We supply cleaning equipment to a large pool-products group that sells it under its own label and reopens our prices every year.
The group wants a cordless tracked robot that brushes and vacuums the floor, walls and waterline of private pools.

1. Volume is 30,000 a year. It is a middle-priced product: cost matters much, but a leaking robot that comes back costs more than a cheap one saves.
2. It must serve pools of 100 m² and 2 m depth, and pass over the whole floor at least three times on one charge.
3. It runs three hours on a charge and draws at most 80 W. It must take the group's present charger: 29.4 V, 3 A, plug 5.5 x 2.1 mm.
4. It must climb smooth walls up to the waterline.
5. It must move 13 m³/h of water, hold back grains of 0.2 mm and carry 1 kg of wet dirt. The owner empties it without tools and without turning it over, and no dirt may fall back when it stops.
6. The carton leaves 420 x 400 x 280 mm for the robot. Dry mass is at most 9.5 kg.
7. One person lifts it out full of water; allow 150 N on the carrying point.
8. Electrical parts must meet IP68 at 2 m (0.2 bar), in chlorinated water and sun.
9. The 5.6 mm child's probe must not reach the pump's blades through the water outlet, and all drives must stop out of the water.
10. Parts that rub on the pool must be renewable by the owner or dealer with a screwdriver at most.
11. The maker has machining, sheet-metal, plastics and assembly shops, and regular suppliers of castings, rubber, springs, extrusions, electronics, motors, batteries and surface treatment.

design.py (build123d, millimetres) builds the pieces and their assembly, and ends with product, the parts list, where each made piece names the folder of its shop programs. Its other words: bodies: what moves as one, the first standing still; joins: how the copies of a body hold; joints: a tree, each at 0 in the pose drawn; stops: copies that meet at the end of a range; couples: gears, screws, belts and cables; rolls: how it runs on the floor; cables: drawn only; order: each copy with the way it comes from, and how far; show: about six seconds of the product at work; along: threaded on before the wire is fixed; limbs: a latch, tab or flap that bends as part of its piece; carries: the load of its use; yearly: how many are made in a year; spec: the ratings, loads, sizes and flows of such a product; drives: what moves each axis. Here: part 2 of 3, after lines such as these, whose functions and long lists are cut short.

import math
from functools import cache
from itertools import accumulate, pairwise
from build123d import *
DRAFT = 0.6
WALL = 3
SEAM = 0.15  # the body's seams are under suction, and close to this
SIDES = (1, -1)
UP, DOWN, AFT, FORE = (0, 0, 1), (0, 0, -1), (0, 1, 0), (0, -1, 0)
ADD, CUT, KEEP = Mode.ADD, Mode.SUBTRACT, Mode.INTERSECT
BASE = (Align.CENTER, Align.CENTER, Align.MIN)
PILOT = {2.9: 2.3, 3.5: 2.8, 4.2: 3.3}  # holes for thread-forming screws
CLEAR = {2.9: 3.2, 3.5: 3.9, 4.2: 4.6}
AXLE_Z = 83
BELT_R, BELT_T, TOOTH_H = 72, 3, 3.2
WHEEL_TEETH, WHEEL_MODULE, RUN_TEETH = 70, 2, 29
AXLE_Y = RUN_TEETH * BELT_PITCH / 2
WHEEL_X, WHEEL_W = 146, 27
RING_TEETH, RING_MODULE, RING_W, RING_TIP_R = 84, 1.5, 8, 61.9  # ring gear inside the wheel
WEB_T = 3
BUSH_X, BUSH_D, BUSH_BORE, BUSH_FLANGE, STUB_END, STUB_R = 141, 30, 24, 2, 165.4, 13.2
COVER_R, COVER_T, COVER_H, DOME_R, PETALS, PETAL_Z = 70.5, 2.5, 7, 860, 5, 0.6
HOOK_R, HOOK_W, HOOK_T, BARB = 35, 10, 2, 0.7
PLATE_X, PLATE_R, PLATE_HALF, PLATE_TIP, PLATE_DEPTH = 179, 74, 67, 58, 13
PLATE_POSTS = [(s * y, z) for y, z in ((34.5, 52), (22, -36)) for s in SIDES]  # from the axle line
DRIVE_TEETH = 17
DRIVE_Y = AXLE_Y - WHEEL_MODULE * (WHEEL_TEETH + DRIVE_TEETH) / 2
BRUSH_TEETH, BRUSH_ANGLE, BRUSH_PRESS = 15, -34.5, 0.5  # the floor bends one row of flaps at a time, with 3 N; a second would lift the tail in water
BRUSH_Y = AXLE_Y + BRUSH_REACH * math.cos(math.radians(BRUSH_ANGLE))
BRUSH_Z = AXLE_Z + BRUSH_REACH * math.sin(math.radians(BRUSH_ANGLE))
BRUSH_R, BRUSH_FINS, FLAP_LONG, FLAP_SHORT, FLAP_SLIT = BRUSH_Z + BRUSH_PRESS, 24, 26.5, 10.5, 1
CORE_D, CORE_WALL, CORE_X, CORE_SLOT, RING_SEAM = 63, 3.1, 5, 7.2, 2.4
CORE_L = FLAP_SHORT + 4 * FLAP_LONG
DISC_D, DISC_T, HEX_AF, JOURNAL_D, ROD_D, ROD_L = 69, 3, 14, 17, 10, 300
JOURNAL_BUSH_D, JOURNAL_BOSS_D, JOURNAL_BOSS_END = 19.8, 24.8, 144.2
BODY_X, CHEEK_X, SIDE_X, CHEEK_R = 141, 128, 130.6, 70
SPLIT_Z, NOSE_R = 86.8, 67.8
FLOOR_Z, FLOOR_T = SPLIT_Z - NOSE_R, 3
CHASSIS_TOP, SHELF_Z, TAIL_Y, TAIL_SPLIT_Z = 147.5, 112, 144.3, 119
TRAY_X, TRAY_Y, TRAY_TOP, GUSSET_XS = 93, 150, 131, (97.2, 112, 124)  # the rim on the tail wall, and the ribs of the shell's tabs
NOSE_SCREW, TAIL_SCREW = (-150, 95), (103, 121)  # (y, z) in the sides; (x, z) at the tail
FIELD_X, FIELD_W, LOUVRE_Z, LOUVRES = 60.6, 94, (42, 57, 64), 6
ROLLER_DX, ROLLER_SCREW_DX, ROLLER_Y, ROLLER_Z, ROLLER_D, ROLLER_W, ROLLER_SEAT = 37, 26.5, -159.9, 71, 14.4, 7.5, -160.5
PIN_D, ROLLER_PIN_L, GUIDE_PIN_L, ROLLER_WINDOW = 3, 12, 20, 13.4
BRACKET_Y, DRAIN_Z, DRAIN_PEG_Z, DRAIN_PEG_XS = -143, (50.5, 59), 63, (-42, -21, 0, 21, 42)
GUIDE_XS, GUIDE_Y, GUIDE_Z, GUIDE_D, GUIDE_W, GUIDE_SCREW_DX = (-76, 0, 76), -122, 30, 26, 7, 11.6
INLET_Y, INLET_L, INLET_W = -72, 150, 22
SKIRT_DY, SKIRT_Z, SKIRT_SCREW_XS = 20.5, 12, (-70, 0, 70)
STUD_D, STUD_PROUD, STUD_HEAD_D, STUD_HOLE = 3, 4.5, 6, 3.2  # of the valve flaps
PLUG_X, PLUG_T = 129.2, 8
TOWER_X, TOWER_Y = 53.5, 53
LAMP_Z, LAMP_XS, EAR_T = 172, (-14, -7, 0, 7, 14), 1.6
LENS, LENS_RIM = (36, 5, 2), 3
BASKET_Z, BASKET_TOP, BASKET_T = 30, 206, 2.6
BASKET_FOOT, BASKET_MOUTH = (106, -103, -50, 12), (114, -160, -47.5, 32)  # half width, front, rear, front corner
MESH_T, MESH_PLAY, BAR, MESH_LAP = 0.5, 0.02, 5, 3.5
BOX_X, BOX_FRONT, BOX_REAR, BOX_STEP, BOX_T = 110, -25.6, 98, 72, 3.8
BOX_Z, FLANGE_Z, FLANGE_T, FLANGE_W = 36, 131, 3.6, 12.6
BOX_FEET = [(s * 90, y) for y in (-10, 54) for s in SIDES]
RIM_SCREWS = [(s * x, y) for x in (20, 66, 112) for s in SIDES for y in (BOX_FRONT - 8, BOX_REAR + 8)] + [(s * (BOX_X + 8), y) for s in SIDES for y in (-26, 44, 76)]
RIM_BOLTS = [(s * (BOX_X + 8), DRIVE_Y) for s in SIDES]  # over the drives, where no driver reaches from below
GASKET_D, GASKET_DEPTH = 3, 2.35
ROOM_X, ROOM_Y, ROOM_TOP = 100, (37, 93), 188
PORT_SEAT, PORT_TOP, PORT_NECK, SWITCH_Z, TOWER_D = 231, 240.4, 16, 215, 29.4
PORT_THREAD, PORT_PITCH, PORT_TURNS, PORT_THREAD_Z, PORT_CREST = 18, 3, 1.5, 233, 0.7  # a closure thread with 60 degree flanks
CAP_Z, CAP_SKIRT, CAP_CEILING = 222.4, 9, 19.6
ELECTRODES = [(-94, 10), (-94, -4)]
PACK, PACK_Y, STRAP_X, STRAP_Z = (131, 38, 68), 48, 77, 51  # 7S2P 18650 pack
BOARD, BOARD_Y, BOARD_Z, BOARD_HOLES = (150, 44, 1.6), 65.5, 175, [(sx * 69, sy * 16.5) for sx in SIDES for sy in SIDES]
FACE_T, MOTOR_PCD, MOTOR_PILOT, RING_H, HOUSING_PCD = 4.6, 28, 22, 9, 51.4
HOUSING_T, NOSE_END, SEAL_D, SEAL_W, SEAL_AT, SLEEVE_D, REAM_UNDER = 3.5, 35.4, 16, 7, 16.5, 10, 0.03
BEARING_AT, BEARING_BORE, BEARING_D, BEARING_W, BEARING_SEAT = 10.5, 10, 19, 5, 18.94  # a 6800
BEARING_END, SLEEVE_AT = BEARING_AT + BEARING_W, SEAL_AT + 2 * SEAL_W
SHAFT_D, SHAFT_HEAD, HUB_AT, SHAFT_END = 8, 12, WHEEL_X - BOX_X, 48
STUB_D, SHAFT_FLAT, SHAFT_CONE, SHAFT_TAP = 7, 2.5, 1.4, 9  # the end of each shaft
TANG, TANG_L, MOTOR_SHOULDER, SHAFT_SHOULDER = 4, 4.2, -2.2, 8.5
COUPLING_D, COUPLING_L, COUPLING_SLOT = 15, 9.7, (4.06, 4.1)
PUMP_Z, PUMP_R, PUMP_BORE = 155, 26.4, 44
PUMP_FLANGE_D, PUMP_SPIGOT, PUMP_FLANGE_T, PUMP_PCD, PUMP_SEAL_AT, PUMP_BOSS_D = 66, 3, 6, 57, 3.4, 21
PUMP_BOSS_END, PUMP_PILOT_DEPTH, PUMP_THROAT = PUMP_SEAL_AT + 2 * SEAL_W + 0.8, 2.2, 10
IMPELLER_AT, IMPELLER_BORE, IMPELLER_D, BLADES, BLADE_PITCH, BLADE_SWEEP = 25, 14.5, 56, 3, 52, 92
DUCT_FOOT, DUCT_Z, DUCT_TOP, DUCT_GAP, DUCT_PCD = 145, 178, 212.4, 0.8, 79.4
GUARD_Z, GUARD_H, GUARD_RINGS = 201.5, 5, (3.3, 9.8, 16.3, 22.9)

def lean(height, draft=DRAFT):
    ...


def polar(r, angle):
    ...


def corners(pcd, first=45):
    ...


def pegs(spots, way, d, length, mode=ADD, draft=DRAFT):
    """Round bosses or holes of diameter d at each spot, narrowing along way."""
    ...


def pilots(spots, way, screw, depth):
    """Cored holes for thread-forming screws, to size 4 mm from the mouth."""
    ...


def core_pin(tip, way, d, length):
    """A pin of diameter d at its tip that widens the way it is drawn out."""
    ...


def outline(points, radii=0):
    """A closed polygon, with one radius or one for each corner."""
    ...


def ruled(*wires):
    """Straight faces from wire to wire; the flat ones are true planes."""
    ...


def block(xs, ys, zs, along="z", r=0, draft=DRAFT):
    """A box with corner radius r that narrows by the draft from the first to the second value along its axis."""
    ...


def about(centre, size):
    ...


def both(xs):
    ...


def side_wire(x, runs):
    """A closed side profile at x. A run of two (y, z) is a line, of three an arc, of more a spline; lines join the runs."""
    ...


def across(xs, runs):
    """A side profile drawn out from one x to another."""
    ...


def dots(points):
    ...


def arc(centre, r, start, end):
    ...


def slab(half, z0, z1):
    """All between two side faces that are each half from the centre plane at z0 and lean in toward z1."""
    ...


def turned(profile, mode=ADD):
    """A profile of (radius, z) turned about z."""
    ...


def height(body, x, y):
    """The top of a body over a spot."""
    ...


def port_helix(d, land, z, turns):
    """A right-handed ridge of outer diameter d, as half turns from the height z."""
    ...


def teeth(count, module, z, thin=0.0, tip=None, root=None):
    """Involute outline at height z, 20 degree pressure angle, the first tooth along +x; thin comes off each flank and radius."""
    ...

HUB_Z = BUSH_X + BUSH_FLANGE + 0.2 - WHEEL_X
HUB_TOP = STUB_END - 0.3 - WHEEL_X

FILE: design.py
@cache
def make_wheel():
    """Teeth outside for the track and the drive pinion, a ring gear inside for the brush."""
    web = RING_W + WEB_T
    with BuildPart() as wheel:
        add(ruled(*[teeth(WHEEL_TEETH, WHEEL_MODULE, z, 0.08 + lean(z, 0.55), tip=BELT_R + 0.06) for z in (0, WHEEL_W)]))
        add(Solid.extrude(Face(teeth(RING_TEETH, RING_MODULE, 0, -0.1, tip=64.6, root=RING_TIP_R - 0.1)), (0, 0, RING_W)), mode=CUT)
        pegs([(0, 0, web)], UP, 128.8, WHEEL_W, CUT, -DRAFT)
        with PolarLocations(0, 2 * PETALS, start_angle=18):
            add(block((17, 65.5), (-0.95, 0.95), (web - 1, web + 7)))
        turned([(15, HUB_Z), (18.2, HUB_Z), (18.35, RING_W), (18.35, web), (18.2, HUB_TOP), (15, HUB_TOP)])
        pegs([(0, 0, HUB_Z)], UP, BUSH_D + 0.4, 30, CUT)
        with PolarLocations(0, PETALS):  # the cover's hooks pass here
            add(block((HOOK_R - 7, HOOK_R), about(0, HOOK_W + 0.8), (RING_W - 1, web + 1), draft=0), mode=CUT)
        pegs([(*polar(29.5, 36 + k * 360 / PETALS), RING_W - 1) for k in range(PETALS)], UP, 13, WEB_T + 2, CUT, 0)
        # A driver reaches the shell's nose screw through these
        pegs([(*polar(math.dist(NOSE_SCREW, (-AXLE_Y, AXLE_Z)), k * 360 / PETALS), RING_W - 1) for k in range(PETALS)], UP, 9, WEB_T + 2, CUT, 0)
    return wheel.part


@cache
def make_bush():
    """Plain bearing of a wheel, of a plastic that takes up no water; four grooves key it to the chassis' stub."""
    length = STUB_END - BUSH_X
    with BuildPart() as bush:
        turned([(0, 0), (18.5, 0), (18.5, BUSH_FLANGE), (BUSH_D / 2, BUSH_FLANGE), (BUSH_D / 2 - lean(length - BUSH_FLANGE), length), (0, length)])
        pegs([(0, 0, 0)], UP, BUSH_BORE, length, CUT)
        with PolarLocations(0, 2, angular_range=180):
            add(block(about(0, 2 * STUB_R + 0.1), about(0, 3.3), (0, length)), mode=CUT)
    return bush.part


@cache
def make_retainer():
    """Keeps a wheel on its bush; four lugs key it between the stub's ribs."""
    with BuildPart() as disc:
        Cylinder(18, 2.6, align=BASE)
        pegs([(*polar(8.6, 45 + 90 * k), 0) for k in range(4)], DOWN, 3.6, 2.8, draft=0)
        Cylinder(CLEAR[4.2] / 2, 2.6, align=BASE, mode=CUT)
    return disc.part


def loop(half, z, grow=0):
    """A smooth closed curve through points on one side of the x axis and their mirror images."""
    ways = [Vector(0, 1), *((Vector(b) - Vector(a)).normalized() for a, b in zip(half, half[2:])), Vector(0, -1)]
    points = [Vector(*p, z) + Vector(-w.Y, w.X) * grow for p, w in zip(half, ways)]
    edges = [Edge.make_spline(list(ends), tangents=list(tangents)) for ends, tangents in zip(pairwise(points), pairwise(ways))]
    return Wire([*edges, *(edge.mirror(Plane.XZ) for edge in edges[::-1])])


PETAL = [(8.5, 0), (11.5, 3.6), (21, 10), (32, 15.8), (42, 17.8), (51, 15.2), (57.5, 11), (59.5, 5.5), (60, 0)]
PETAL_FLOOR = [(24, 0), (24.8, 2.6), (28.5, 7), (34, 10.8), (41, 12.6), (47, 11.2), (51, 7.8), (52.6, 4), (53, 0)]


@cache
def cover_body():
    def dome(wall):
        r, crown = COVER_R - wall, COVER_H - wall
        edge = Edge.make_three_point_arc((r - 0.03, 0, 1.2 - wall * 0.3), (r - 1.5, 0, 3.3 - wall * 0.8), (COVER_R - 6, 0, 4.7 - wall))
        back = Wire.make_polygon([edge @ 1, (COVER_R - 10, 0, crown + 1), (0, 0, crown + 1), (0, 0, 0), (r, 0, 0), edge @ 0], close=False)
        ball = Pos(0, 0, crown - DOME_R) * Rot(0, 90, 0) * Solid.make_sphere(DOME_R)
        return Solid.revolve(Face(Wire([edge, *back.edges()])), 360, Axis.Z) & ball

    def slot(z, k, r0):
        return outline([(r0 - k, -2 - k, z), (54 + k, -4.6 - k, z), (54 + k, 4.6 + k, z), (r0 - k, 2 + k, z)], 1 + k / 2)

    with BuildPart() as room:
        add(dome(COVER_T))
        pegs([(0, 0, 0)], DOWN, 2 * (COVER_R - COVER_T), 5, draft=0)
        with PolarLocations(0, PETALS):
            add(ruled(loop(PETAL_FLOOR, PETAL_Z - COVER_T, 0.8), loop(PETAL, COVER_H + 0.1 - COVER_T, 0.8)), mode=CUT)
        with PolarLocations(0, PETALS, start_angle=180 / PETALS):
            add(ruled(slot(3.2 - COVER_T, 0.7, 38), slot(COVER_H - COVER_T, 3.4, 26)), mode=CUT)
    with BuildPart() as cover:
        add(dome(0))
        pegs([(0, 0, 0)], DOWN, 128, 3, draft=0)
        add(room.part, mode=CUT)
        with PolarLocations(0, PETALS):
            add(ruled(loop(PETAL_FLOOR, PETAL_Z), loop(PETAL, COVER_H + 0.1)), mode=CUT)
        with PolarLocations(0, PETALS, start_angle=180 / PETALS):
            add(ruled(slot(3.2, 0, 38), slot(COVER_H, 2.8, 26)), mode=CUT)
        with PolarLocations(0, PETALS):  # hooks
            add(block((HOOK_R - HOOK_T - 0.45, HOOK_R + 0.1), about(0, HOOK_W + 0.3), (-1, RING_W - WHEEL_W - 4)))
    return cover.part


def cover_barb():
    """The five hold about 100 N; their sloping faces let the cover be prised off, since the wheel's screw is under it."""
    z = RING_W - WHEEL_W - 0.05
    return Solid.extrude(Face(outline([(HOOK_R - 0.6, -4, z + 0.42), (HOOK_R + BARB, -4, z - 0.5), (HOOK_R + BARB, -4, z - 1.1), (HOOK_R - 0.6, -4, z - 3.9)])), (0, 8, 0))


@cache
def make_wheel_cover():
    with BuildPart() as cover:
        add(cover_body())
        with PolarLocations(0, PETALS):
            add(cover_barb())
    return cover.part


@cache
def make_side_plate():
    """Waisted between the wheels and hollow in the middle; its face is at z = 0."""
    def rim(z, k):
        r, h = PLATE_R + k, PLATE_HALF - k
        tip = PLATE_TIP - 2.2 * k
        low = math.sqrt(r * r - (AXLE_Y - tip) ** 2)
        edges = []
        for s in SIDES:
            a, b, c, d, e = (Vector(s * x, s * y, z) for x, y in ((tip, -h), (tip, -min(low, h - 0.6)), (tip, min(low, h - 0.6)), (tip, h), (-tip, h)))
            edges += [Edge.make_line(a, b), Edge.make_three_point_arc(b, (s * (AXLE_Y - r), 0, z), c), Edge.make_line(c, d), Edge.make_line(d, e)]
        return Wire(edges)

    def scoop(drop):
        sections = []
        for y in (-70, -40, 0, 40, 70):
            w = AXLE_Y - math.sqrt(84 ** 2 - y * y) + 1
            a, b = Vector(-w, y, 0.5 - drop), Vector(w, y, 0.5 - drop)
            sections.append(Wire([Edge.make_three_point_arc(a, (0, y, -3.2 - drop), b), Edge.make_line(b, a)]))
        return Solid.make_loft(sections)

    reach = PLATE_X - SIDE_X
    with BuildPart() as room:
        add(ruled(rim(-PLATE_DEPTH - 1, 2.2), rim(-2.5, 2.5)))
        add(scoop(2.55), mode=CUT)
    with BuildPart() as plate:
        add(ruled(rim(-PLATE_DEPTH, 0), rim(-1, 0.2), rim(0, 0.9)))
        add([scoop(0), room.part], mode=CUT)
        for x, y in PLATE_POSTS:
            high = height(plate.part, x, y) + reach
            pegs([(x, y, -reach)], UP, 7.6, high - 1.5, draft=-DRAFT)
            pegs([(x, y, -reach)], UP, CLEAR[4.2] + 0.3, 17, CUT)
            pilots([(x, y, 17 - reach)], UP, 4.2, high - 19.2)
    return plate.part


def flatted_bore(length):
    """Room for a shaft's flatted end, which it fits closely at the far end."""
    mouth = 0.03 + lean(length)
    with BuildPart() as bore:
        pegs([(0, 0, 0)], UP, STUB_D + 2 * mouth, length)
        add(block(about(0, 2 * (SHAFT_FLAT + mouth)), (-6, 6), (0, length)), mode=KEEP)
    return bore.part


HUB_L = SHAFT_END - HUB_AT


@cache
def make_drive_pinion():
    with BuildPart() as pinion:
        add(ruled(*[teeth(DRIVE_TEETH, WHEEL_MODULE, z, 0.08 + lean(z, 0.55)) for z in (0, HUB_L + 2.5)]))
        turned([(6.5, 0), (12, 0), (11.85, HUB_L - 0.3), (6.65, HUB_L - 0.3)], CUT)
        add(flatted_bore(HUB_L), mode=CUT)
        pegs([(0, 0, 0)], UP, 3.4, 20, CUT, 0)
    return pinion.part


PINION_END = WHEEL_X + RING_W - 0.4
BRUSH_END = CORE_X + CORE_L + DISC_T + 1.8


@cache
def make_brush_pinion():
    """Gear, journal and hexagon in one; it carries the end of the brush rod. z = 0 is the gear's outer face."""
    gear, journal = RING_W, PINION_END - BRUSH_END
    with BuildPart() as pinion:
        add(Solid.extrude(Face(teeth(BRUSH_TEETH, RING_MODULE, 0, 0.1, root=9.3)), (0, 0, -gear)))
        pegs([(0, 0, -gear)], DOWN, JOURNAL_D, journal - gear)
        with BuildSketch(Plane.XY.offset(-journal)):
            RegularPolygon(HEX_AF / 2, 6, major_radius=False)
        extrude(amount=-11, taper=DRAFT)
        pegs([(0, 0, -journal - 11)], UP, ROD_D + 0.9, journal + 11 - (PINION_END - ROD_L / 2 - 0.4), CUT, 0.52)
    return pinion.part


@cache
def make_journal_bush():
    """Renewable bearing of a brush pinion, pressed into the chassis; z = 0 is the end of the boss."""
    length, mouth = JOURNAL_BOSS_END - CHEEK_X, JOURNAL_BUSH_D + 2 * lean(JOURNAL_BOSS_END - 126) + 0.06
    with BuildPart() as bush:
        pegs([(0, 0, 0)], DOWN, mouth, length)
        pegs([(0, 0, 1)], DOWN, JOURNAL_BOSS_D - 1, 1, draft=0)
        pegs([(0, 0, 1)], DOWN, JOURNAL_D + 0.4, length + 1, CUT)
    return bush.part


@cache
def make_brush_core():
    """Two of these, welded rim to rim, make the reel of a brush half. The fin rings hook into its slot, and it floods and drains through the flange; z = 0 is the flange's inner face."""
    r, bore, half, tongue = CORE_D / 2, CORE_D / 2 - CORE_WALL, CORE_L / 2, 3
    taper = lean(half + tongue, 0.55)
    with BuildPart() as rim:  # three tongues and three notches locate the two
        pegs([(0, 0, -half)], DOWN, 2 * CORE_D, 2 * tongue, draft=0)
        for angle in (60, 150, 240):
            add(Rot(0, 0, angle) * block((20, 40), about(0, 8), (1 - half, -half - 2 * tongue), draft=3), mode=CUT)
            add(Rot(0, 0, -angle) * block((20, 40), about(0, 8.2), (-half - 1, tongue + 0.3 - half), draft=3))
    with BuildPart() as core:
        turned([(0, -10), (9.9, -10), (10, 0), (bore, 0), (bore + taper, -half - tongue), (r - taper, -half - tongue), (r, 0), (DISC_D / 2, 0), (DISC_D / 2, DISC_T), (10, DISC_T), (10, DISC_T + 1.8), (0, DISC_T + 1.8)])
        add([rim.part, block((25, 34), about(0, CORE_SLOT), (0, -half - 1), draft=-0.55)], mode=CUT)
        with BuildSketch(Plane.XY.offset(DISC_T + 1.8)):
            RegularPolygon(HEX_AF / 2 + 0.05, 6, major_radius=False)
        extrude(amount=-11.5, taper=DRAFT, mode=CUT)
        pegs([(0, 0, -10)], UP, ROD_D + 0.3, 5, CUT, 0)
        pegs([(*polar(22, 60 * k), 0) for k in range(6)], UP, 6, DISC_T, CUT, 0)
    return core.part


def make_fin_ring(length):
    """One row of soft flaps, open at a seam whose two hooks catch in the core's slot: it is peeled off and renewed by hand, with the brush in place."""
    r, high, catch = CORE_D / 2 - 0.5, length - 0.3, CORE_D / 2 - CORE_WALL - 0.9
    flap = lambda z, k: outline([(r + 1, -1 + k, z), (BRUSH_R - k, -0.7 + k, z), (BRUSH_R - k, 0.7 - k, z), (r + 1, 1 - k, z)])
    seam, neck = RING_SEAM / 2, CORE_SLOT / 2 - 0.1
    hook = [(r + 1, seam), (catch - 3.5, seam), (catch - 3.5, neck - 0.7), (catch - 0.8, neck + 2.3), (catch, neck + 2.3), (catch + 0.3, neck), (r + 1, neck)]
    with BuildPart() as ring:
        turned([(r, 0), (r + 2.9, 0), (r + 2.9 - lean(high), high), (r + lean(high), high)])
        with PolarLocations(0, BRUSH_FINS, start_angle=180 / BRUSH_FINS):
            add(ruled(flap(0, 0), flap(length - FLAP_SLIT, lean(length, 0.52))))
        add([Solid.extrude(Face(outline([(x, s * y) for x, y in hook])), (0, 0, high)) for s in SIDES])
        add(block((20, 40), (-seam, seam), (-1, length), draft=0), mode=CUT)
    return ring.part


@cache
def make_long_fin_ring():
    return make_fin_ring(FLAP_LONG)


@cache
def make_short_fin_ring():
    return make_fin_ring(FLAP_SHORT)


@cache
def make_brush_rod():
    with BuildPart() as rod:
        Cylinder(ROD_D / 2, ROD_L)
    return rod.part


# Chassis and what it carries

NOSE = (-AXLE_Y, SPLIT_Z)
INSIDE_SHELL = BODY_X - WALL + lean(4.5) - SEAM


def side_outline(k=0):
    """The chassis' side, k further in: cheeks round both wheels, and a top that stands inside the shell."""
    tail = math.degrees(math.asin((TAIL_SPLIT_Z - 0.2 - k - AXLE_Z) / (CHEEK_R - k)))
    top = CHASSIS_TOP - AXLE_Z - k
    nose = (-AXLE_Y, AXLE_Z)
    return [arc(nose, top, 90, 179 + k * 2.4), [(-AXLE_Y - CHEEK_R + k + 0.02, AXLE_Z + 1.3 - k)], arc(nose, CHEEK_R - k, 180 + k * 2.4, 270), arc((AXLE_Y, AXLE_Z), CHEEK_R - k, -90, 0), arc((AXLE_Y, AXLE_Z), CHEEK_R - k, 0, tail),
            [(TAIL_Y - k, TAIL_SPLIT_Z - 0.2 - k), (TAIL_Y - 0.3 - k, 138 - k / 2)], [(130 - k / 2, CHASSIS_TOP - k)]]

@cache
def chassis_body():
    floor, bay = FLOOR_Z + FLOOR_T, (BRUSH_Y, BRUSH_Z)
    hood = SHELF_Z - BRUSH_Z
    with BuildPart() as room:
        add(across((-150, 150), [[(-200, 170), (-200, SPLIT_Z)], arc(NOSE, NOSE_R - WALL, 180, 270), [(BRUSH_Y - hood - WALL - 0.8, FLOOR_Z + WALL)], arc(bay, hood + WALL, 179, 105), [(BRUSH_Y - 14, SHELF_Z + WALL), (TAIL_Y - WALL - 0.3, SHELF_Z + WALL)], [(TAIL_Y - WALL + 0.3, 170)]]))
        add(slab(CHEEK_X + lean(23), 171, 0), mode=KEEP)
    with BuildPart() as under:
        add(across((-150, 150), [[(-200, 0), (-200, SPLIT_Z)], arc(NOSE, NOSE_R, 180, 270), [(BRUSH_Y - hood - 0.5, FLOOR_Z)], arc(bay, hood, 179, 90), [(TAIL_Y, SHELF_Z), (TAIL_Y, 170)], [(200, 170), (200, 0)]]))
        add(slab(CHEEK_X + 0.14, -1, 171), mode=KEEP)
    with BuildPart() as chassis:
        add(across((-BODY_X - 1, BODY_X + 1), side_outline()))
        add(across((-CHEEK_X - 1, CHEEK_X + 1), [arc(NOSE, NOSE_R, 180, 190), [(-150, 75), (-150, SPLIT_Z)]]) & slab(CHEEK_X + 0.14, -1, 171))
        add([block(xs, (0.2 - AXLE_Y - NOSE_R, -158), (AXLE_Z, SPLIT_Z)) for xs in both((CHEEK_X - 2, CHEEK_X + 1))])
        add(across((-150, 150), dots([(-200, AXLE_Z + 1.3), (TAIL_Y, AXLE_Z + 1.3), (TAIL_Y, 170), (-200, 170)])) - slab(INSIDE_SHELL, 80, 171), mode=CUT)
        add(slab(BODY_X + lean(83), 0, 171), mode=KEEP)
        add([room.part, under.part], mode=CUT)
        add(across((-150, 150), [arc((DRIVE_Y, AXLE_Z), 11.3, 181, 359), [(DRIVE_Y + 12, 160), (DRIVE_Y - 12, 160)]]), mode=CUT)
        # Backs of the louvres, and bosses of the tail screws
        add([across(about(s * FIELD_X, FIELD_W), dots([(-156, LOUVRE_Z[1]), (-151.2, LOUVRE_Z[1]), (-151, 50.5)])) for s in SIDES])
        add([block(about(s * TAIL_SCREW[0], 7.4), (TAIL_Y - 12, TAIL_Y - 1), (SHELF_Z + 1, TAIL_SCREW[1] + 3.6)) for s in SIDES])
        add([block(about(s * TAIL_SCREW[0], 3), (TAIL_Y - 9.8, TAIL_Y - 2.6), (SHELF_Z - 1, TAIL_SCREW[1] - 3.2), draft=2) for s in SIDES], mode=CUT)
        # The rim that frames the tail wall
        add(block((-TRAY_X, TRAY_X), (TAIL_Y - 2, TRAY_Y), (SHELF_Z, TRAY_TOP)) - block((2.6 - TRAY_X, TRAY_X - 2.6), (TAIL_Y - 6, TRAY_Y + 4), (SHELF_Z + 2.6, TRAY_TOP + 1), draft=-DRAFT))
        # Arches of the guide wheels, with seats for their pins
        for x in GUIDE_XS:
            hood = lambda r: across((x - 10, x + 10), [arc((GUIDE_Y, GUIDE_Z), r, 0, 180), [(GUIDE_Y - r, 10), (GUIDE_Y + r, 10)]])
            add([(block(about(x, 13), about(GUIDE_Y, 34), (20, 50)) & hood(17.2)) - under.part, block(about(x, 34), about(GUIDE_Y, 11), (20, GUIDE_Z + 4.3), r=2) - under.part])
            screws = lambda z: [(x + s * GUIDE_SCREW_DX, GUIDE_Y, z) for s in SIDES]
            pegs(screws(GUIDE_Z), UP, 6.6, 10.6)
            add([block(about(x, GUIDE_W + 1.6), about(GUIDE_Y, GUIDE_D + 3), (15, 48)) & hood(14.6), across(about(x, GUIDE_PIN_L + 1), [arc((GUIDE_Y, GUIDE_Z), 1.52, 1, 179), [(GUIDE_Y - 1.7, 15), (GUIDE_Y + 1.7, 15)]])], mode=CUT)
            pegs(screws(15), UP, 6.6, GUIDE_Z - PIN_D / 2 - 15, CUT)
            pilots(screws(GUIDE_Z - 3), UP, 2.9, 12.2)
        # Suction slot with its collar, bosses of the skirts and sockets of the box's feet
        add(block(about(0, INLET_L + 5.3), about(INLET_Y, INLET_W + 5.3), (floor - 1, BASKET_Z + 7), r=6, draft=1))
        add(block(about(0, INLET_L + 0.6), about(INLET_Y, INLET_W + 0.6), (FLOOR_Z - 1, BASKET_Z + 8), r=3.8, draft=1), mode=CUT)
        skirts = [(x, INLET_Y + s * SKIRT_DY, FLOOR_Z) for x in SKIRT_SCREW_XS for s in SIDES]
        pegs([(x, y, BASKET_Z) for x, y, _ in skirts], DOWN, 6.8, BASKET_Z - FLOOR_Z - 1, draft=-1)
        pilots(skirts, UP, 2.9, 8.6)
        for x, y in BOX_FEET:
            add(Solid.make_cone(6.6, 6.3, 4, Plane((x, y, floor - 1))) - Solid.make_cone(4.2, 4.9, 5, Plane((x, y, FLOOR_Z + WALL))))
        pegs([(x, y, FLOOR_Z) for x, y in BOX_FEET], UP, CLEAR[3.5], 4, CUT, 0)
    return chassis.part


def chassis_side_room(s):
    """What a side core takes out of the chassis."""
    with BuildPart() as room:
        add(ruled(side_wire(s * SIDE_X, side_outline(WALL + 0.2)), side_wire(s * (BODY_X + 2), side_outline(WALL))))
        add(across((s * 120, s * 150), [arc((DRIVE_Y, AXLE_Z), 14, 181, 359), [(DRIVE_Y + 14.7, 160), (DRIVE_Y - 14.7, 160)]]), mode=CUT)
    return room.part


def chassis_side_holes(s):
    pin = lambda d, x, y, z: core_pin((s * x, y, z), (s, 0, 0), d, 170 - x)
    holes = [pin(JOURNAL_BUSH_D, 126, BRUSH_Y, BRUSH_Z), pin(PILOT[3.5] - 0.14, 126, *NOSE_SCREW), *(pin(CLEAR[4.2], 125.5, y, AXLE_Z + z) for y, z in PLATE_POSTS)]
    for y in (-AXLE_Y, AXLE_Y):
        holes += [pin(PILOT[4.2] - 0.25, SIDE_X, y, AXLE_Z), pin(CLEAR[4.2], STUB_END - 14, y, AXLE_Z)]
    return holes


def chassis_nose_holes():
    """Roller windows with their pin notches, screw seats and drain louvres."""
    cutter = lambda xs, zs, y=-146, r=0: block(xs, (-175, y), zs, "y", r)
    holes, (low, tips, high) = [], LOUVRE_Z
    pitch = FIELD_W / LOUVRES
    for centre in (FIELD_X, -FIELD_X):
        holes.append(cutter(about(centre, FIELD_W + 0.6), (tips - 0.3, high + 0.3)))
        for k in range(LOUVRES + 1):
            x = centre - FIELD_W / 2 + k * pitch
            holes.append(cutter((max(x - 3.7, centre - FIELD_W / 2 - 0.3), min(x + 3.7, centre + FIELD_W / 2 + 0.3)), (low, tips + 1), -141))
        for s in SIDES:
            screw = centre + s * ROLLER_SCREW_DX
            holes.append(cutter(about(centre + s * ROLLER_DX, ROLLER_WINDOW), (high - 1, 82), -154, 1))
            holes.append(cutter(about(centre + s * (ROLLER_DX + 8), 7), about(ROLLER_Z, 4.6), -159.8))
            holes += [core_pin((screw, y, ROLLER_Z), FORE, d, 175 + y) for y, d in ((-156, CLEAR[2.9]), (ROLLER_SEAT, 6.2))]
    return holes


def chassis_tail_holes():
    return [core_pin((s * TAIL_SCREW[0], TAIL_Y - 13, TAIL_SCREW[1]), AFT, PILOT[3.5] - 0.16, 60) for s in SIDES]


@cache
def make_chassis():
    with BuildPart() as chassis:
        add(chassis_body())
        add([chassis_side_room(s) for s in SIDES], mode=CUT)
        for s in SIDES:  # stubs of the wheels, bearings of the brush and bosses for the shell
            way, root, stub = (s, 0, 0), s * (SIDE_X - 1), STUB_END - SIDE_X + 1
            for y in (-AXLE_Y, AXLE_Y):
                for reach, end in ((2 * STUB_R + 0.24, STUB_END), (46, BUSH_X)):
                    add([block((root, s * end), about(y, a), about(AXLE_Z, b), "x") for a, b in ((reach, 3.4), (3.4, reach))])
                pegs([(root, y, AXLE_Z)], way, 9.4, stub)
            pegs([(root, BRUSH_Y, BRUSH_Z)], way, JOURNAL_BOSS_D, JOURNAL_BOSS_END - SIDE_X + 1)
            pegs([(root, *NOSE_SCREW)], way, 7.6, BODY_X - WALL - 0.13 - SIDE_X + 1)
            add(chassis_side_holes(s), mode=CUT)
        add(chassis_nose_holes() + chassis_tail_holes(), mode=CUT)
    return chassis.part


@cache
def bracket_body():
    """Behind the nose: its forks carry two rollers, and its back is the seat of a drain flap."""
    half, high = FIELD_W / 2 + 4.2, SPLIT_Z - 1.5
    screws = [(s * ROLLER_SCREW_DX, BRACKET_Y + 1, ROLLER_Z) for s in SIDES]
    forks = [block(about(s * ROLLER_DX + k * 5.15, 2.4), (BRACKET_Y + 1, -165), (ROLLER_Z - 3.5, high - 1), "y", draft=0.52) for s in SIDES for k in SIDES]
    with BuildPart() as reach:
        add(across((-60, 60), [arc(NOSE, NOSE_R - WALL, 175, 260), [(-120, 90)]]))
        add([across(about(s * ROLLER_DX, 13), [arc((ROLLER_Y, ROLLER_Z), 3.2, 91, 269), [(-150, ROLLER_Z - 3.4), (-150, ROLLER_Z + 3.4)]]) for s in SIDES])
    with BuildPart() as bracket:
        add(block((-half, half), (BRACKET_Y + 2.5, -168), (39, high), "y", r=3))
        add(block((2.6 - half, half - 2.6), (BRACKET_Y, -169), (36, high - 2.6), "y", r=1, draft=-DRAFT), mode=CUT)
        pegs(screws, FORE, 6.6, 24)
        add(forks + [block(xs, (BRACKET_Y + 1, -165), about(ROLLER_Z, 4), "y") for xs in both((ROLLER_SCREW_DX, ROLLER_DX - 5))])
        add(reach.part, mode=KEEP)
        pilots([(x, -160.5, z) for x, _, z in screws], AFT, 2.9, 18)
        add([block(about(x, 19), (BRACKET_Y - 1, BRACKET_Y + 4), DRAIN_Z, "y", r=2, draft=0) for x in (-33, -11, 11, 33)], mode=CUT)
        pegs([(x, BRACKET_Y, DRAIN_PEG_Z) for x in DRAIN_PEG_XS], FORE, STUD_D + 0.1, DRAIN_FLAP[2] + STUD_PROUD)
    return bracket.part


def bracket_holes(s):
    return Solid.make_cylinder(PIN_D / 2 + 0.05, 50, Plane((s * (ROLLER_DX - 6.6), ROLLER_Y, ROLLER_Z), z_dir=(s, 0, 0)))


@cache
def bracket_blank():
    with BuildPart() as bracket:
        add(bracket_body())
        add([bracket_holes(s) for s in SIDES], mode=CUT)
    return bracket.part


def stake(spots, way):
    """Heat-stakes the studs that stand proud at these spots."""
    pegs(spots, way, STUD_HEAD_D, STUD_PROUD + 0.1, CUT, 0)
    pegs(spots, way, STUD_HEAD_D, STUD_PROUD * (STUD_D / STUD_HEAD_D) ** 2, draft=0)


@cache
def make_roller_bracket():
    with BuildPart() as bracket:
        add(bracket_blank())
        stake([(x, BRACKET_Y - DRAIN_FLAP[2], DRAIN_PEG_Z) for x in DRAIN_PEG_XS], FORE)
    return bracket.part


DRAIN_FLAP, DRAIN_DROP = (92, 18.4, 1), 5.3


@cache
def make_drain_flap():
    """Suction shuts it, and it lets the water out when the robot is lifted."""
    with BuildPart() as flap:
        with BuildSketch():
            with Locations((0, -DRAIN_DROP)):
                RectangleRounded(*DRAIN_FLAP[:2], 3)
            with Locations([(x, 0) for x in DRAIN_PEG_XS]):
                Circle(STUD_HOLE / 2, mode=CUT)
        extrude(amount=DRAIN_FLAP[2])
    return flap.part


@cache
def make_roller():
    with BuildPart() as roller:
        Cylinder(ROLLER_D / 2, ROLLER_W)
        fillet(roller.edges().filter_by(GeomType.CIRCLE), 1.6)
        for way in (UP, DOWN):
            pegs([Vector(way) * ROLLER_W / 2], -Vector(way), 10.4, 2.7, CUT, 3)
            pegs([(0, 0, 0)], way, 6.4, ROLLER_W / 2 + 0.05, draft=1.5)
        Cylinder(PIN_D / 2 + 0.12, 12, mode=CUT)
    return roller.part


@cache
def make_guide_wheel():
    r, h = GUIDE_D / 2, GUIDE_W / 2
    with BuildPart() as wheel:
        half = [(3.9, h + 0.3), (4.1, 1.3), (r - 2.9, 1.3), (r - 2.7, h), (r - 1.2, h), (r - 0.2, h - 1.2)]
        turned([(PIN_D / 2 + 0.12, h + 0.3), *half, (r, 0), *[(x, -z) for x, z in half[::-1]], (PIN_D / 2 + 0.12, -h - 0.3)])
    return wheel.part


@cache
def make_skirt():
    """Soft blade beside the suction slot; z = 0 is the chassis' underside."""
    with BuildPart() as skirt:
        add(block((-95, 95), (-6, 4.5), (0, -2), draft=0))
        add(block((-95, 95), (-6, -3.8), (-2, SKIRT_Z - FLOOR_Z), draft=1.5))
        pegs([(x, 0, 0) for x in SKIRT_SCREW_XS], DOWN, CLEAR[2.9], 2, CUT, 0)
    return skirt.part


# At the estimated 7.2 kg the floats leave the robot 2.3 N heavier than water: pressed on a wall with 8 N by jet and suction, it climbs at a friction of 0.44. At the specified 8.3 kg up to 1.1 l of float is lacking
TAIL_FLOAT, TOP_FLOAT, NOSE_FLOAT = (92, 28, 40), (36, 60, 60), (80, 25, 33)


def make_float(size):
    with BuildPart() as foam:
        Box(*size)
    return foam.part


@cache
def make_tail_float():
    return make_float(TAIL_FLOAT)


@cache
def make_top_float():
    return make_float(TOP_FLOAT)


@cache
def make_nose_float():
    return make_float(NOSE_FLOAT)


PLUG_HALF = [(6.6, 10.4, 7), (9.9, 3, 0.8), (12.4, 3, 0.8), (13, CHASSIS_TOP - AXLE_Z, 0.8)]  # x, y, corner radius
PLUG = PLUG_HALF + [(-x, y, r) for x, y, r in PLUG_HALF[::-1]]


@cache
def make_slot_plug():
    """Foam, squeezed and glued into the chassis' slot over a drive's outlet; it is renewed when the box comes out."""
    with BuildPart() as plug:
        with BuildSketch():
            add(Face(outline([(x, y) for x, y, _ in PLUG], [r for *_, r in PLUG])))
        extrude(amount=PLUG_T, dir=UP)
    return plug.part


@cache
def make_collar_seal():
    """Sponge ring round the suction slot's collar, glued to the floor. The basket squeezes it by 1 mm, so that no grain passes between basket and collar."""
    with BuildPart() as seal:
        with BuildSketch():
            RectangleRounded(INLET_L + 10.4, INLET_W + 10.4, 8.5)
            RectangleRounded(INLET_L + 5.4, INLET_W + 5.4, 6, mode=CUT)
        extrude(amount=BASKET_Z - FLOOR_Z - FLOOR_T + 1)
    return seal.part


# Filter basket

def basket_plan(z):
    """Half width, front, rear and front corner radius of the basket's outside at height z."""
    t = (z - BASKET_Z) / (BASKET_TOP - BASKET_Z)
    return [a + (b - a) * t for a, b in zip(BASKET_FOOT, BASKET_MOUTH)]


def basket_form(z0, z1, k=0):
    def rim(z):
        half, front, rear, r = basket_plan(z)
        return outline([(k - half, front + k * 1.05, z), (half - k, front + k * 1.05, z), (half - k, rear - k, z), (k - half, rear - k, z)], [r - k, r - k, 12 - k, 12 - k])

    return ruled(rim(z0), rim(z1))


def basket_roof(drop=0):
    """All under the rim, which follows the lid and falls toward the front."""
    rows = [(-156, (148, 147, 139, 137, 135)), (-138, (160, 158, 152, 149, 145)), (-112, (186, 184, 180, 170, 158)), (-80, (198, 197, 194, 186, 171)), (-42, (203, 203, 201, 195, 182))]
    sections = []
    for y, zs in rows:
        half = [Vector(x, y, z - drop) for x, z in zip((0, 30, 62, 92, 120), zs)]
        top = [Vector(-p.X, y, p.Z) for p in half[:0:-1]] + half
        sections.append(Wire([Edge.make_spline(top), *Wire.make_polygon([top[-1], (120, y, 20), (-120, y, 20), top[0]], close=False).edges()]))
    return Solid.make_loft(sections)


def basket_wall(which):
    """The inner face of a wall, with z pointing into the basket and y up along it."""
    (h0, f0, r0, _), (h1, f1, r1, _) = BASKET_FOOT, BASKET_MOUTH
    rise = BASKET_TOP - BASKET_Z
    origin, x_dir, up = {
        "rear": ((0, r0 - BASKET_T), (1, 0, 0), (0, r1 - r0, rise)), "front": ((0, f0 + BASKET_T * 1.05), (-1, 0, 0), (0, f1 - f0, rise)),
        "right": ((h0 - BASKET_T, r0), FORE, (h1 - h0, 0, rise)), "left": ((BASKET_T - h0, r0), AFT, (h0 - h1, 0, rise))}[which]
    return Plane((*origin, BASKET_Z), x_dir=x_dir, z_dir=Vector(x_dir).cross(Vector(up)))


MESH = {
    "rear": [(-93, 8), (93, 8), (93, 152), (-93, 152)],
    "front": [(-89, 8), (89, 8), (89, 108), (-89, 108)],
    "right": [(12.5, 8), (42.5, 8), (63, 110), (12.5, 132)],
}
MESH["left"] = [(-x, y) for x, y in MESH["right"]]
MARKS = {"rear": [(x, 157.5) for x in range(-88, 89, 16)], "right": [(19, 135.5), (36, 128), (53, 120.5)]}
MARKS["left"] = [(-x, y) for x, y in MARKS["right"]]


def mesh_places():
    """Each cloth lies flush with the inner face of its wall."""
    return {which: basket_wall(which).location * (Rot(0, 180, 0) if which == "left" else Pos(0, 0, -MESH_T)) for which in MESH}


def meshes():
    return [place * make_mesh("right" if which == "left" else which) for which, place in mesh_places().items()]


def basket_marks():
    """Shallow marks of the core's pads; they are blind, so that no dirt passes them."""
    return [basket_wall(which) * Solid.make_box(1.4, 7, 1, Plane((x - 0.7, y - 3.5, -0.2))) for which, spots in MARKS.items() for x, y in spots]


def basket_bars(which):
    """Three bars stand over the cloth on the inside."""
    half, top = MESH[which][2]
    pitch = (2 * (half - MESH_LAP) + BAR) / 4
    section = lambda x: Face(outline([(x - 2.3, 1.5, -0.9), (x + 2.3, 1.5, -0.9), (x + 2, 1.5, 1.1), (x - 2, 1.5, 1.1)]))
    return [basket_wall(which) * Solid.extrude(section(k * pitch), (0, top + 0.3, 0)) for k in (-1, 0, 1)]


def basket_windows(which):
    """The openings of one wall, drawn out the way its side core goes."""
    way = Vector({"rear": AFT, "front": FORE, "right": (1, 0, 0), "left": (-1, 0, 0)}[which])
    opening = Face(outline(MESH[which]).offset_2d(-MESH_LAP))
    box, cells = opening.bounding_box(), []
    columns, middle = 4 if which in ("rear", "front") else 1, 57 if which == "front" else 79
    w = (box.size.X + BAR) / columns
    for k in range(columns):
        for y0, y1 in ((0, middle - BAR / 2), (middle + BAR / 2, 200)):
            x = box.min.X - BAR / 2 + k * w
            cells.append((opening & Face(outline([(x + BAR / 2 - (columns == 1), y0), (x + w - BAR / 2 + (columns == 1), y0), (x + w - BAR / 2 + (columns == 1), y1), (x + BAR / 2 - (columns == 1), y1)]))).face())
    return [Solid.extrude(basket_wall(which).offset(-MESH_T / 2) * cell, way * 90) for cell in cells]


CHIMNEY_TOP, FLAP_PEGS = 62, [(x, INLET_Y - 17.5) for x in (-66, -33, 0, 33, 66)]


@cache
def basket_body():
    with BuildPart() as bead:
        add(basket_form(120, BASKET_TOP, -1.5))
        add(basket_roof(3.5), mode=CUT)
    with BuildPart() as basket:
        add([basket_form(BASKET_Z, BASKET_TOP + 1), bead.part])
        add(basket_roof(), mode=KEEP)
        add(basket_form(BASKET_Z + BASKET_T, BASKET_TOP + 2, BASKET_T), mode=CUT)
        add(basket_bars("rear") + basket_bars("front"))
        # Chimney over the suction slot, with pegs for its flap
        add(block(about(0, INLET_L + 10), about(INLET_Y, INLET_W + 10), (BASKET_Z + 1, CHIMNEY_TOP), r=8.4, draft=1.5))
        add(block(about(0, INLET_L + 5.6), about(INLET_Y, INLET_W + 5.6), (BASKET_Z - 1, CHIMNEY_TOP + 1), r=6.2, draft=1.5), mode=CUT)
        for x, y in FLAP_PEGS:
            add(block(about(x, 4.4), (y - 2.8, y + 3.4), (BASKET_Z + 1, CHIMNEY_TOP)))
        pegs([(x, y, CHIMNEY_TOP) for x, y in FLAP_PEGS], UP, STUD_D, INLET_FLAP[2] + STUD_PROUD, draft=0)
    return basket.part


@cache
def basket_blank():
    """Moulded over its four cloths."""
    with BuildPart() as basket:
        add(basket_body())
        add([basket_wall(which).offset(-MESH_T - MESH_PLAY) * Solid.extrude(Face(outline(MESH[which], 1)), (0, 0, MESH_T + 2 * MESH_PLAY)) for which in MESH] + basket_marks(), mode=CUT)
        add([window for which in MESH for window in basket_windows(which)], mode=CUT)
    return basket.part


@cache
def make_basket():
    """With its studs heat-staked over the inlet flap."""
    with BuildPart() as basket:
        add(basket_blank())
        stake([(x, y, CHIMNEY_TOP + INLET_FLAP[2]) for x, y in FLAP_PEGS], UP)
    return basket.part


@cache
def make_mesh(which):
    with BuildPart() as mesh:
        with BuildSketch():
            add(Face(outline(MESH[which], 1)))
        extrude(amount=MESH_T, dir=UP)
    return mesh.part


@cache
def make_rear_mesh():
    return make_mesh("rear")


@cache
def make_front_mesh():
    return make_mesh("front")


@cache
def make_side_mesh():
    return make_mesh("right")


INLET_FLAP, FLAP_SHIFT = (INLET_L + 12, 42, 1.5), 4.5
FLAP_RIBS, FLAP_RIB_PITCH, FLAP_RIB_Y, FLAP_RIB_L, FLAP_RIB_W, FLAP_RIB_H, FLAP_RIB_DRAFT = 10, 16.5, 3.5, 23, 2, 4, 3


@cache
def make_inlet_flap():
    """Of 50 Shore A. The flow lifts it; it falls shut when the pump stops."""
    with BuildPart() as flap:
        with BuildSketch():
            with Locations((0, -FLAP_SHIFT)):
                RectangleRounded(*INLET_FLAP[:2], 6)
            with Locations([(x, y - INLET_Y) for x, y in FLAP_PEGS]):
                Circle(STUD_HOLE / 2, mode=CUT)
        extrude(amount=INLET_FLAP[2])
        # Cross ribs keep it on its seat under the water in a lifted robot; the plain strip beside the studs is its hinge
        with BuildSketch(Plane.XY.offset(INLET_FLAP[2])):
            with Locations((0, FLAP_RIB_Y)), GridLocations(FLAP_RIB_PITCH, 0, FLAP_RIBS, 1):
                SlotOverall(FLAP_RIB_L, FLAP_RIB_W, rotation=90)
        extrude(amount=FLAP_RIB_H, taper=FLAP_RIB_DRAFT)
    return flap.part


# Sealed box

def box_plan(k, zs, r, draft=0):
    """The box's mouth, k further out."""
    return block((-BOX_X - k, BOX_X + k), (BOX_FRONT - k, BOX_REAR + k), zs, r=r + k, draft=draft)


def tub_form(wall):
    foot = BOX_Z + wall
    with BuildPart() as body:
        add(box_plan(-wall, (FLANGE_Z + (1 if wall else 0), foot), 9, DRAFT))
        add(across((-130, 130), [[(BOX_STEP - wall - 0.6, 20)], [(BOX_STEP - wall, 84), (BOX_STEP + 9 - wall * 0.75, 107 + wall * 0.7), (BOX_REAR + 4, 118 + wall)], [(130, 118 + wall), (130, 20)]]), mode=CUT)
    return body.part


def outlet_ring(place):
    """Land for a seal housing's O-ring, with four bosses."""
    with BuildPart() as ring:
        turned([(0, -2), (21.9, -2), (21.7, RING_H), (18.5, RING_H), (18.35, 0), (0, 0)])
        pegs([(x, y, -2) for x, y in corners(HOUSING_PCD)], UP, 7, RING_H + 2)
        with PolarLocations(0, 4, start_angle=45):
            add(block((20, HOUSING_PCD / 2), (-2, 2), (-2, RING_H)))
    return place * ring.part


def outlet_holes(place):
    bore = lambda d, spot, z0: place * Solid.make_cylinder(d / 2, 40, Plane((*spot, z0)))
    pilot = lambda spot: place * core_pin((*spot, -1.5), UP, PILOT[2.9] - 0.14, 40)
    return [bore(MOTOR_PILOT + 0.2, (0, 0), -FACE_T - 1), *(bore(3.4, spot, -FACE_T - 1) for spot in corners(MOTOR_PCD)), *map(pilot, corners(HOUSING_PCD))]


def side(s, x, y, z, turn=0):
    """A place on the right (s = 1) or left side, with z pointing outward, turned from aft toward up."""
    return Plane((s * x, y, z), x_dir=AFT, z_dir=(s, 0, 0)).location * Rot(0, 0, s * turn)


OUTLETS, PUMP = [side(s, BOX_X, DRIVE_Y, AXLE_Z) for s in SIDES], Pos(0, 0, PUMP_Z)


@cache
def tub_body():
    with BuildPart() as tub:
        add([tub_form(0), box_plan(FLANGE_W, (FLANGE_Z, FLANGE_Z - FLANGE_T), -5, DRAFT), box_plan(4, (FLANGE_Z, FLANGE_Z - 5), 9, DRAFT)])
        add(tub_form(BOX_T), mode=CUT)
        add(box_plan(1.9, (FLANGE_Z, FLANGE_Z - GASKET_DEPTH), 9) - box_plan(-1.9, (FLANGE_Z + 1, FLANGE_Z - 4), 9), mode=CUT)
        pegs([(x, y, FLANGE_Z) for x, y in RIM_SCREWS], DOWN, CLEAR[3.5], FLANGE_T, CUT, 0)
        pegs([(x, y, FLANGE_Z) for x, y in RIM_BOLTS], DOWN, 3.4, FLANGE_T, CUT)
        # Feet, seats of the gearmotors, and the pack's fence and strap bosses
        pegs([(x, y, FLOOR_Z + WALL) for x, y in BOX_FEET], UP, 8, BOX_Z - FLOOR_Z - WALL + 1, draft=-DRAFT)
        pilots([(x, y, FLOOR_Z + WALL) for x, y in BOX_FEET], UP, 3.5, 14)
        for s in SIDES:
            for y, _ in corners(MOTOR_PCD)[:2]:
                add(block((s * (BOX_X - FACE_T), s * (BOX_X - 2)), about(DRIVE_Y + y, 6.5), (BOX_Z + 2, AXLE_Z + 14), draft=0))
        floor = BOX_Z + BOX_T
        fence = (floor - 1, floor + 9)
        add([block(about(0, PACK[0] - 20), (PACK_Y - PACK[1] / 2 - 2.5, PACK_Y - PACK[1] / 2 - 0.1), fence), *(block(xs, about(PACK_Y, 30), fence) for xs in both((PACK[0] / 2 + 0.1, PACK[0] / 2 + 2.5)))])
        add([block(about(x, 2.4), (PACK_Y + PACK[1] / 2 + 0.1, BOX_STEP - 2), fence) for x in (-45, 0, 45)])
        pegs([(s * STRAP_X, PACK_Y, floor - 1) for s in SIDES], UP, 7.4, STRAP_Z - floor + 1)
        pilots([(s * STRAP_X, PACK_Y, STRAP_Z) for s in SIDES], DOWN, 3.5, 11.6)
    return tub.part


@cache
def make_tub():
    with BuildPart() as tub:
        add([tub_body(), *(outlet_ring(place) for place in OUTLETS)])
        add([hole for place in OUTLETS for hole in outlet_holes(place)], mode=CUT)
    return tub.part


@cache
def box_cover_body():
    """Plate with the pump's well, the board's room and the towers of socket and switch. The cap screws onto the first, and stops on its shoulder."""
    plate, ceiling, well = FLANGE_Z + FLANGE_T, ROOM_TOP - BOX_T, PUMP_Z + PUMP_SPIGOT
    room = lambda k, z0, z1: block((k - ROOM_X, ROOM_X - k), (ROOM_Y[0] + k, ROOM_Y[1] - k), (z0, z1), r=7 - k)
    port, switch = (-TOWER_X, TOWER_Y), (TOWER_X, TOWER_Y)
    with BuildPart() as cover:
        add([box_plan(FLANGE_W, (FLANGE_Z, plate), -5, DRAFT), room(0, plate - 1, ROOM_TOP)])
        pegs([(x, y, plate - 1) for x, y in RIM_SCREWS], UP, 7.4, 11.5)
        pegs([(0, 0, well)], DOWN, 2 * PUMP_R, well - plate + 1, draft=-DRAFT)
        with PolarLocations(0, 4):
            add(block((PUMP_BORE / 2 + 0.5, PUMP_PCD / 2 + 3), about(0, 6), (well, plate - 1), r=2.9, draft=-DRAFT))
        pegs([(x, y, DUCT_FOOT) for x, y in corners(DUCT_PCD)], DOWN, 7, DUCT_FOOT - plate + 1, draft=-DRAFT)
        pegs([(*port, ROOM_TOP - 1)], UP, TOWER_D, CAP_Z - ROOM_TOP + 1)
        pegs([(*port, CAP_Z)], UP, 22, PORT_SEAT - CAP_Z)
        pegs([(*port, PORT_SEAT)], UP, PORT_NECK, PORT_TOP - PORT_SEAT, draft=0)
        pegs([(*switch, ROOM_TOP - 1)], UP, TOWER_D, SWITCH_Z - ROOM_TOP + 1)
        pegs([(*switch, SWITCH_Z)], UP, 18, 3, draft=0)
        pegs([(x, y, plate - 1) for x, y in ELECTRODES], UP, 8, 5)
        add(room(BOX_T, FLANGE_Z - 1, ceiling), mode=CUT)
        # The pump's bore, with the recess of its 44 x 2 O-ring
        pegs([(0, 0, well)], DOWN, PUMP_BORE, well - FLANGE_Z + 1, CUT, -DRAFT)
        pegs([(0, 0, well)], DOWN, PUMP_BORE + 5.2, 1.5, CUT, 0)
        pilots([(x, y, well) for x, y in corners(PUMP_PCD, 0)], DOWN, 2.9, 22)
        pilots([(x, y, DUCT_FOOT) for x, y in corners(DUCT_PCD)], DOWN, 2.9, DUCT_FOOT - plate)
        # The socket sits on a floor inside the neck
        pegs([(*port, ceiling - 1)], UP, 22.2, CAP_Z - 3 - ceiling + 1, CUT)
        pegs([(*port, CAP_Z - 4)], UP, 16.4, PORT_SEAT - 2.6 - CAP_Z + 4, CUT)
        pegs([(*port, PORT_SEAT - 4)], UP, 8.1, 5, CUT, 0)
        pegs([(*port, PORT_SEAT)], UP, 12.2, PORT_TOP - PORT_SEAT, CUT, -DRAFT)
        pegs([(*switch, ceiling - 1)], UP, 22.2, SWITCH_Z - 2.5 - ceiling + 1, CUT)
        pegs([(*switch, SWITCH_Z - 3)], UP, 12.1, 7, CUT, 0)
        pegs([(x, y, FLANGE_Z) for x, y in ELECTRODES], UP, PIN_D + 0.1, 9, CUT, 0)
        pilots([(x, y, FLANGE_Z) for x, y in RIM_SCREWS], UP, 3.5, 12)
        pegs([(x, y, FLANGE_Z) for x, y in RIM_BOLTS], UP, 3.4, FLANGE_T, CUT, 0)
        # A lip that locates it in the tub, and the board's bosses
        add([block(xs, (-10, 80), (FLANGE_Z + 1, FLANGE_Z - 2.8)) for xs in both((BOX_X - BOX_T - 2.6, BOX_X - BOX_T - 0.3))] + [block(xs, (BOX_FRONT + BOX_T + 0.3, BOX_FRONT + BOX_T + 2.6), (FLANGE_Z + 1, FLANGE_Z - 2.8)) for xs in both((32, 95))])
        spots = [(x, BOARD_Y + y, BOARD_Z) for x, y in BOARD_HOLES]
        pegs(spots, UP, 6, ceiling + 1 - BOARD_Z, draft=-DRAFT)
        pilots(spots, UP, 2.9, ceiling - BOARD_Z)
    return cover.part


LENS_PLACE = Plane((0, ROOM_Y[1] - lean(LAMP_Z - FLANGE_Z - FLANGE_T + 1), LAMP_Z), x_dir=(-1, 0, 0), z_dir=(0, *polar(1, DRAFT))).location


def lamp_hole():
    return block(about(0, LENS[0] + 0.1), (ROOM_Y[1] - BOX_T - 1.5, 180), about(LAMP_Z, LENS[1] + 0.1), "y", r=2, draft=-DRAFT)


@cache
def make_lens():
    """Clear plug, welded into the box's wall behind the board's five lamps."""
    length, width, thickness = LENS
    with BuildPart() as lens:
        add(block(about(0, length + 2 * LENS_RIM), about(0, width + 2 * LENS_RIM), (0, thickness), r=4, draft=2))
        add(block(about(0, length), about(0, width), (0, -thickness), r=2, draft=2))
    return lens.part


@cache
def make_box_cover():
    with BuildPart() as cover:
        add(box_cover_body())
        with Locations((-TOWER_X, TOWER_Y)):
            add(port_helix(PORT_THREAD, PORT_CREST, PORT_THREAD_Z, PORT_TURNS))
        add(lamp_hole(), mode=CUT)
    return cover.part


def housing_blank():
    """With cored bores, before they are bored and reamed."""
    face, top, hub = RING_H, RING_H + HOUSING_T, BEARING_END + 1.3
    seat, seal = BEARING_D / 2, SEAL_D / 2
    with BuildPart() as housing:
        turned([(seat + 0.5, face), (15.8, face), (15.9, face - 2.5), (18, face - 2.5), (18.35, face), (18.8, face), (18.8, face + 1.55), (21.5, face + 1.55), (21.5, face), (30.2, face), (30.1, top), (12.7, top), (12.6, hub), (11.2, hub),
                (11, NOSE_END - 0.6), (10.4, NOSE_END), (4.8, NOSE_END), (4.85, SLEEVE_AT + 1), (seal - 0.3, SLEEVE_AT + 1), (seal - 0.12, SEAL_AT), (seal + 0.3, BEARING_END), (seat - 0.2, BEARING_END), (seat - 0.12, BEARING_AT - 0.3)])
        pegs([(x, y, face) for x, y in corners(HOUSING_PCD)], UP, CLEAR[2.9], HOUSING_T, CUT, 0)
    return housing.part


@cache
def make_seal_housing():
    """Carries a flanged plain bearing, two greased 8 x 16 x 7 shaft seals, and a 6800 bearing against a shoulder of its own; an O-ring 38 x 2 seals its flange."""
    with BuildPart() as housing:
        add(housing_blank())
        pegs([(0, 0, BEARING_END)], DOWN, BEARING_SEAT, 10, CUT, 0)
        pegs([(0, 0, SLEEVE_AT)], DOWN, SEAL_D - REAM_UNDER, 25, CUT, 0)
        pegs([(0, 0, NOSE_END)], DOWN, SLEEVE_D - REAM_UNDER, 5, CUT, 0)
    return housing.part

def shaft_end(hub, end):
    """Steps a shaft down by a 20 degree cone to an end with two flats and an M3 hole: the seals' lips pass clear of the flats, and ride up the cone."""
    r = STUB_D / 2
    turned([(SHAFT_D / 2, hub - SHAFT_CONE), (SHAFT_D, hub - SHAFT_CONE), (SHAFT_D, end), (r - 0.5, end), (r, end - 0.5), (r, hub)], CUT)
    add([block(xs, (-5, 5), (hub, end), draft=0) for xs in both((SHAFT_FLAT, 5))], mode=CUT)
    pegs([(0, 0, end)], DOWN, 3, SHAFT_TAP, CUT, 0)
    pegs([(0, 0, end)], DOWN, 2.5, SHAFT_TAP + 2, CUT, 0)


@cache
def make_output_shaft():
    """Its tang lies in the coupling disc and its two flats in the pinion. The bearing's seat is 2 mm larger than the seals' track, so that the bearing passes that freely."""
    r, seat, head, start = SHAFT_D / 2, BEARING_BORE / 2, SHAFT_HEAD / 2, SHAFT_SHOULDER - TANG_L
    with BuildPart() as shaft:
        turned([(0, start), (head - 0.4, start), (head, start + 0.4), (head, BEARING_AT), (seat, BEARING_AT), (seat, BEARING_END), (seat - 0.3, BEARING_END + 0.5), (r, BEARING_END + 0.5), (r, SHAFT_END), (0, SHAFT_END)])
        add([block(xs, (-7, 7), (0, SHAFT_SHOULDER), draft=0) for xs in both((TANG / 2, 7))], mode=CUT)
        shaft_end(HUB_AT, SHAFT_END)
    return shaft.part


def coupling_slots():
    """The slot for the motor's tang, and across it that for the output shaft's."""
    (wide, deep), far = COUPLING_SLOT, COUPLING_L / 2
    return [block(about(0, 20), about(0, wide), (deep - far, -far), draft=-DRAFT), block(about(0, wide), about(0, 20), (far - deep, far), draft=-DRAFT)]


@cache
def make_coupling_disc():
    """Oldham disc, soaked in oil: it takes up 0.5 mm of offset and 0.8 mm of length between gearmotor and output shaft."""
    with BuildPart() as disc:
        Cylinder(COUPLING_D / 2, COUPLING_L)
        add(coupling_slots(), mode=CUT)
    return disc.part


@cache
def make_pump_flange():
    """Carries the pump motor on its pilot, and two greased 8 x 16 x 7 shaft seals in line with it. Its top lies in the pump's intake and gives the motor's 13 W to the water, at a rise of about 5 K."""
    spigot, rim, boss, seal, pilot, throat = PUMP_BORE / 2 - 0.1, PUMP_FLANGE_D / 2, PUMP_BOSS_D / 2, SEAL_D / 2, MOTOR_PILOT / 2 + 0.03, PUMP_THROAT / 2
    with BuildPart() as flange:
        turned([(pilot + 0.3, 0), (spigot - 0.5, 0), (spigot, 0.5), (spigot, PUMP_SPIGOT), (rim, PUMP_SPIGOT), (rim, PUMP_FLANGE_T - 0.5), (rim - 0.5, PUMP_FLANGE_T), (boss, PUMP_FLANGE_T), (boss, PUMP_BOSS_END - 0.5), (boss - 0.5, PUMP_BOSS_END),
                (seal + 0.3, PUMP_BOSS_END), (seal, PUMP_BOSS_END - 0.8), (seal, PUMP_SEAL_AT), (throat, PUMP_SEAL_AT), (throat, PUMP_PILOT_DEPTH), (pilot, PUMP_PILOT_DEPTH), (pilot, 0.3)])
        pegs([(x, y, 0) for x, y in corners(MOTOR_PCD) + corners(PUMP_PCD, 0)], UP, CLEAR[2.9], PUMP_FLANGE_T, CUT, 0)
    return flange.part


def blade_stations(k):
    """Angle and height of the underside along blade k."""
    return [(k * 360 / BLADES - n * BLADE_SWEEP / 6, 0.6 + BLADE_PITCH * n * BLADE_SWEEP / 6 / 360) for n in range(7)]


def along_blade(k, section):
    """A loft of section(station, height), a list of (radius, z), along blade k."""
    return Solid.make_loft([outline([(*polar(r, angle), z) for r, z in section(n, rise)]) for n, (angle, rise) in enumerate(blade_stations(k))])


@cache
def make_impeller():
    """Three left-handed blades: it lifts the water when it turns anticlockwise, seen from above, which tightens its screw. At 2800 rpm it takes 0.12 N m, moves about 13.8 m3/h and presses the robot on with 7 N."""
    def blade(n, z):
        reach = IMPELLER_D / 2 - (3 if n in (0, 6) else 0.5 if n in (1, 5) else 0)
        return [(6.3, 0), (7.1, 0), (7.1 + lean(z, 1.2), z), (reach, z), (reach, z + 1.6), (6.3, z + 2.5)]

    with BuildPart() as impeller:
        pegs([(0, 0, 0)], UP, 14, IMPELLER_BORE + 2.5, draft=1)
        add([along_blade(k, blade) for k in range(BLADES)])
        add(flatted_bore(IMPELLER_BORE), mode=CUT)
        pegs([(0, 0, 0)], UP, 3.4, 20, CUT, 0)
    return impeller.part


@cache
def make_duct():
    """Shroud of the impeller; the water comes in between its four legs, which the pump's flange centres. Over the blades a guard leaves gaps under 5.6 mm, too narrow for a child's finger."""
    r, throat, leg, toe = IMPELLER_D / 2 + 1, DUCT_Z + 4, PUMP_FLANGE_D / 2 + 0.1, DUCT_PCD / 2 + 4
    thin, inner = lean(GUARD_H, 1), lambda z: leg + lean(PUMP_Z + PUMP_FLANGE_T - z)
    with BuildPart() as legs:
        with PolarLocations(0, 4, start_angle=45):
            add(block((20, 50), (-5.2, 5.2), (DUCT_FOOT, throat + 5), draft=1.5))
        turned([(inner(DUCT_FOOT), DUCT_FOOT), (toe, DUCT_FOOT), (toe - 0.05, DUCT_FOOT + 2.5), (leg + 3.2, DUCT_FOOT + 2.5), (leg + 2.5, DUCT_Z - 0.5), (r + 2, throat + 5), (r + 2, DUCT_Z + 2), (inner(DUCT_Z), DUCT_Z)], KEEP)
    with BuildPart() as duct:
        turned([(r + 0.15, DUCT_TOP), (r + 2.6, DUCT_TOP), (r + 3.1, DUCT_TOP - 1), (r + 3.5, throat), (inner(DUCT_Z), DUCT_Z), (r + 1.7, DUCT_Z), (r + 0.1, throat), (r - 0.1, GUARD_Z)])
        add(legs.part)
        for ring in GUARD_RINGS:
            turned([(ring - 0.65, GUARD_Z), (ring + 0.65, GUARD_Z), (ring + 0.65 - thin, GUARD_Z + GUARD_H), (ring - 0.65 + thin, GUARD_Z + GUARD_H)])
        with PolarLocations(0, 6, start_angle=30):
            add(block((GUARD_RINGS[0], r + 1), (-0.8, 0.8), (GUARD_Z, GUARD_Z + GUARD_H), draft=1))
        pegs([(x, y, DUCT_FOOT) for x, y in corners(DUCT_PCD)], UP, CLEAR[2.9], 2.5, CUT, 0)
    return duct.part


PAD = (110, 24, 3)
STRAP_TOP = BOX_Z + BOX_T + PACK[2] + PAD[2]
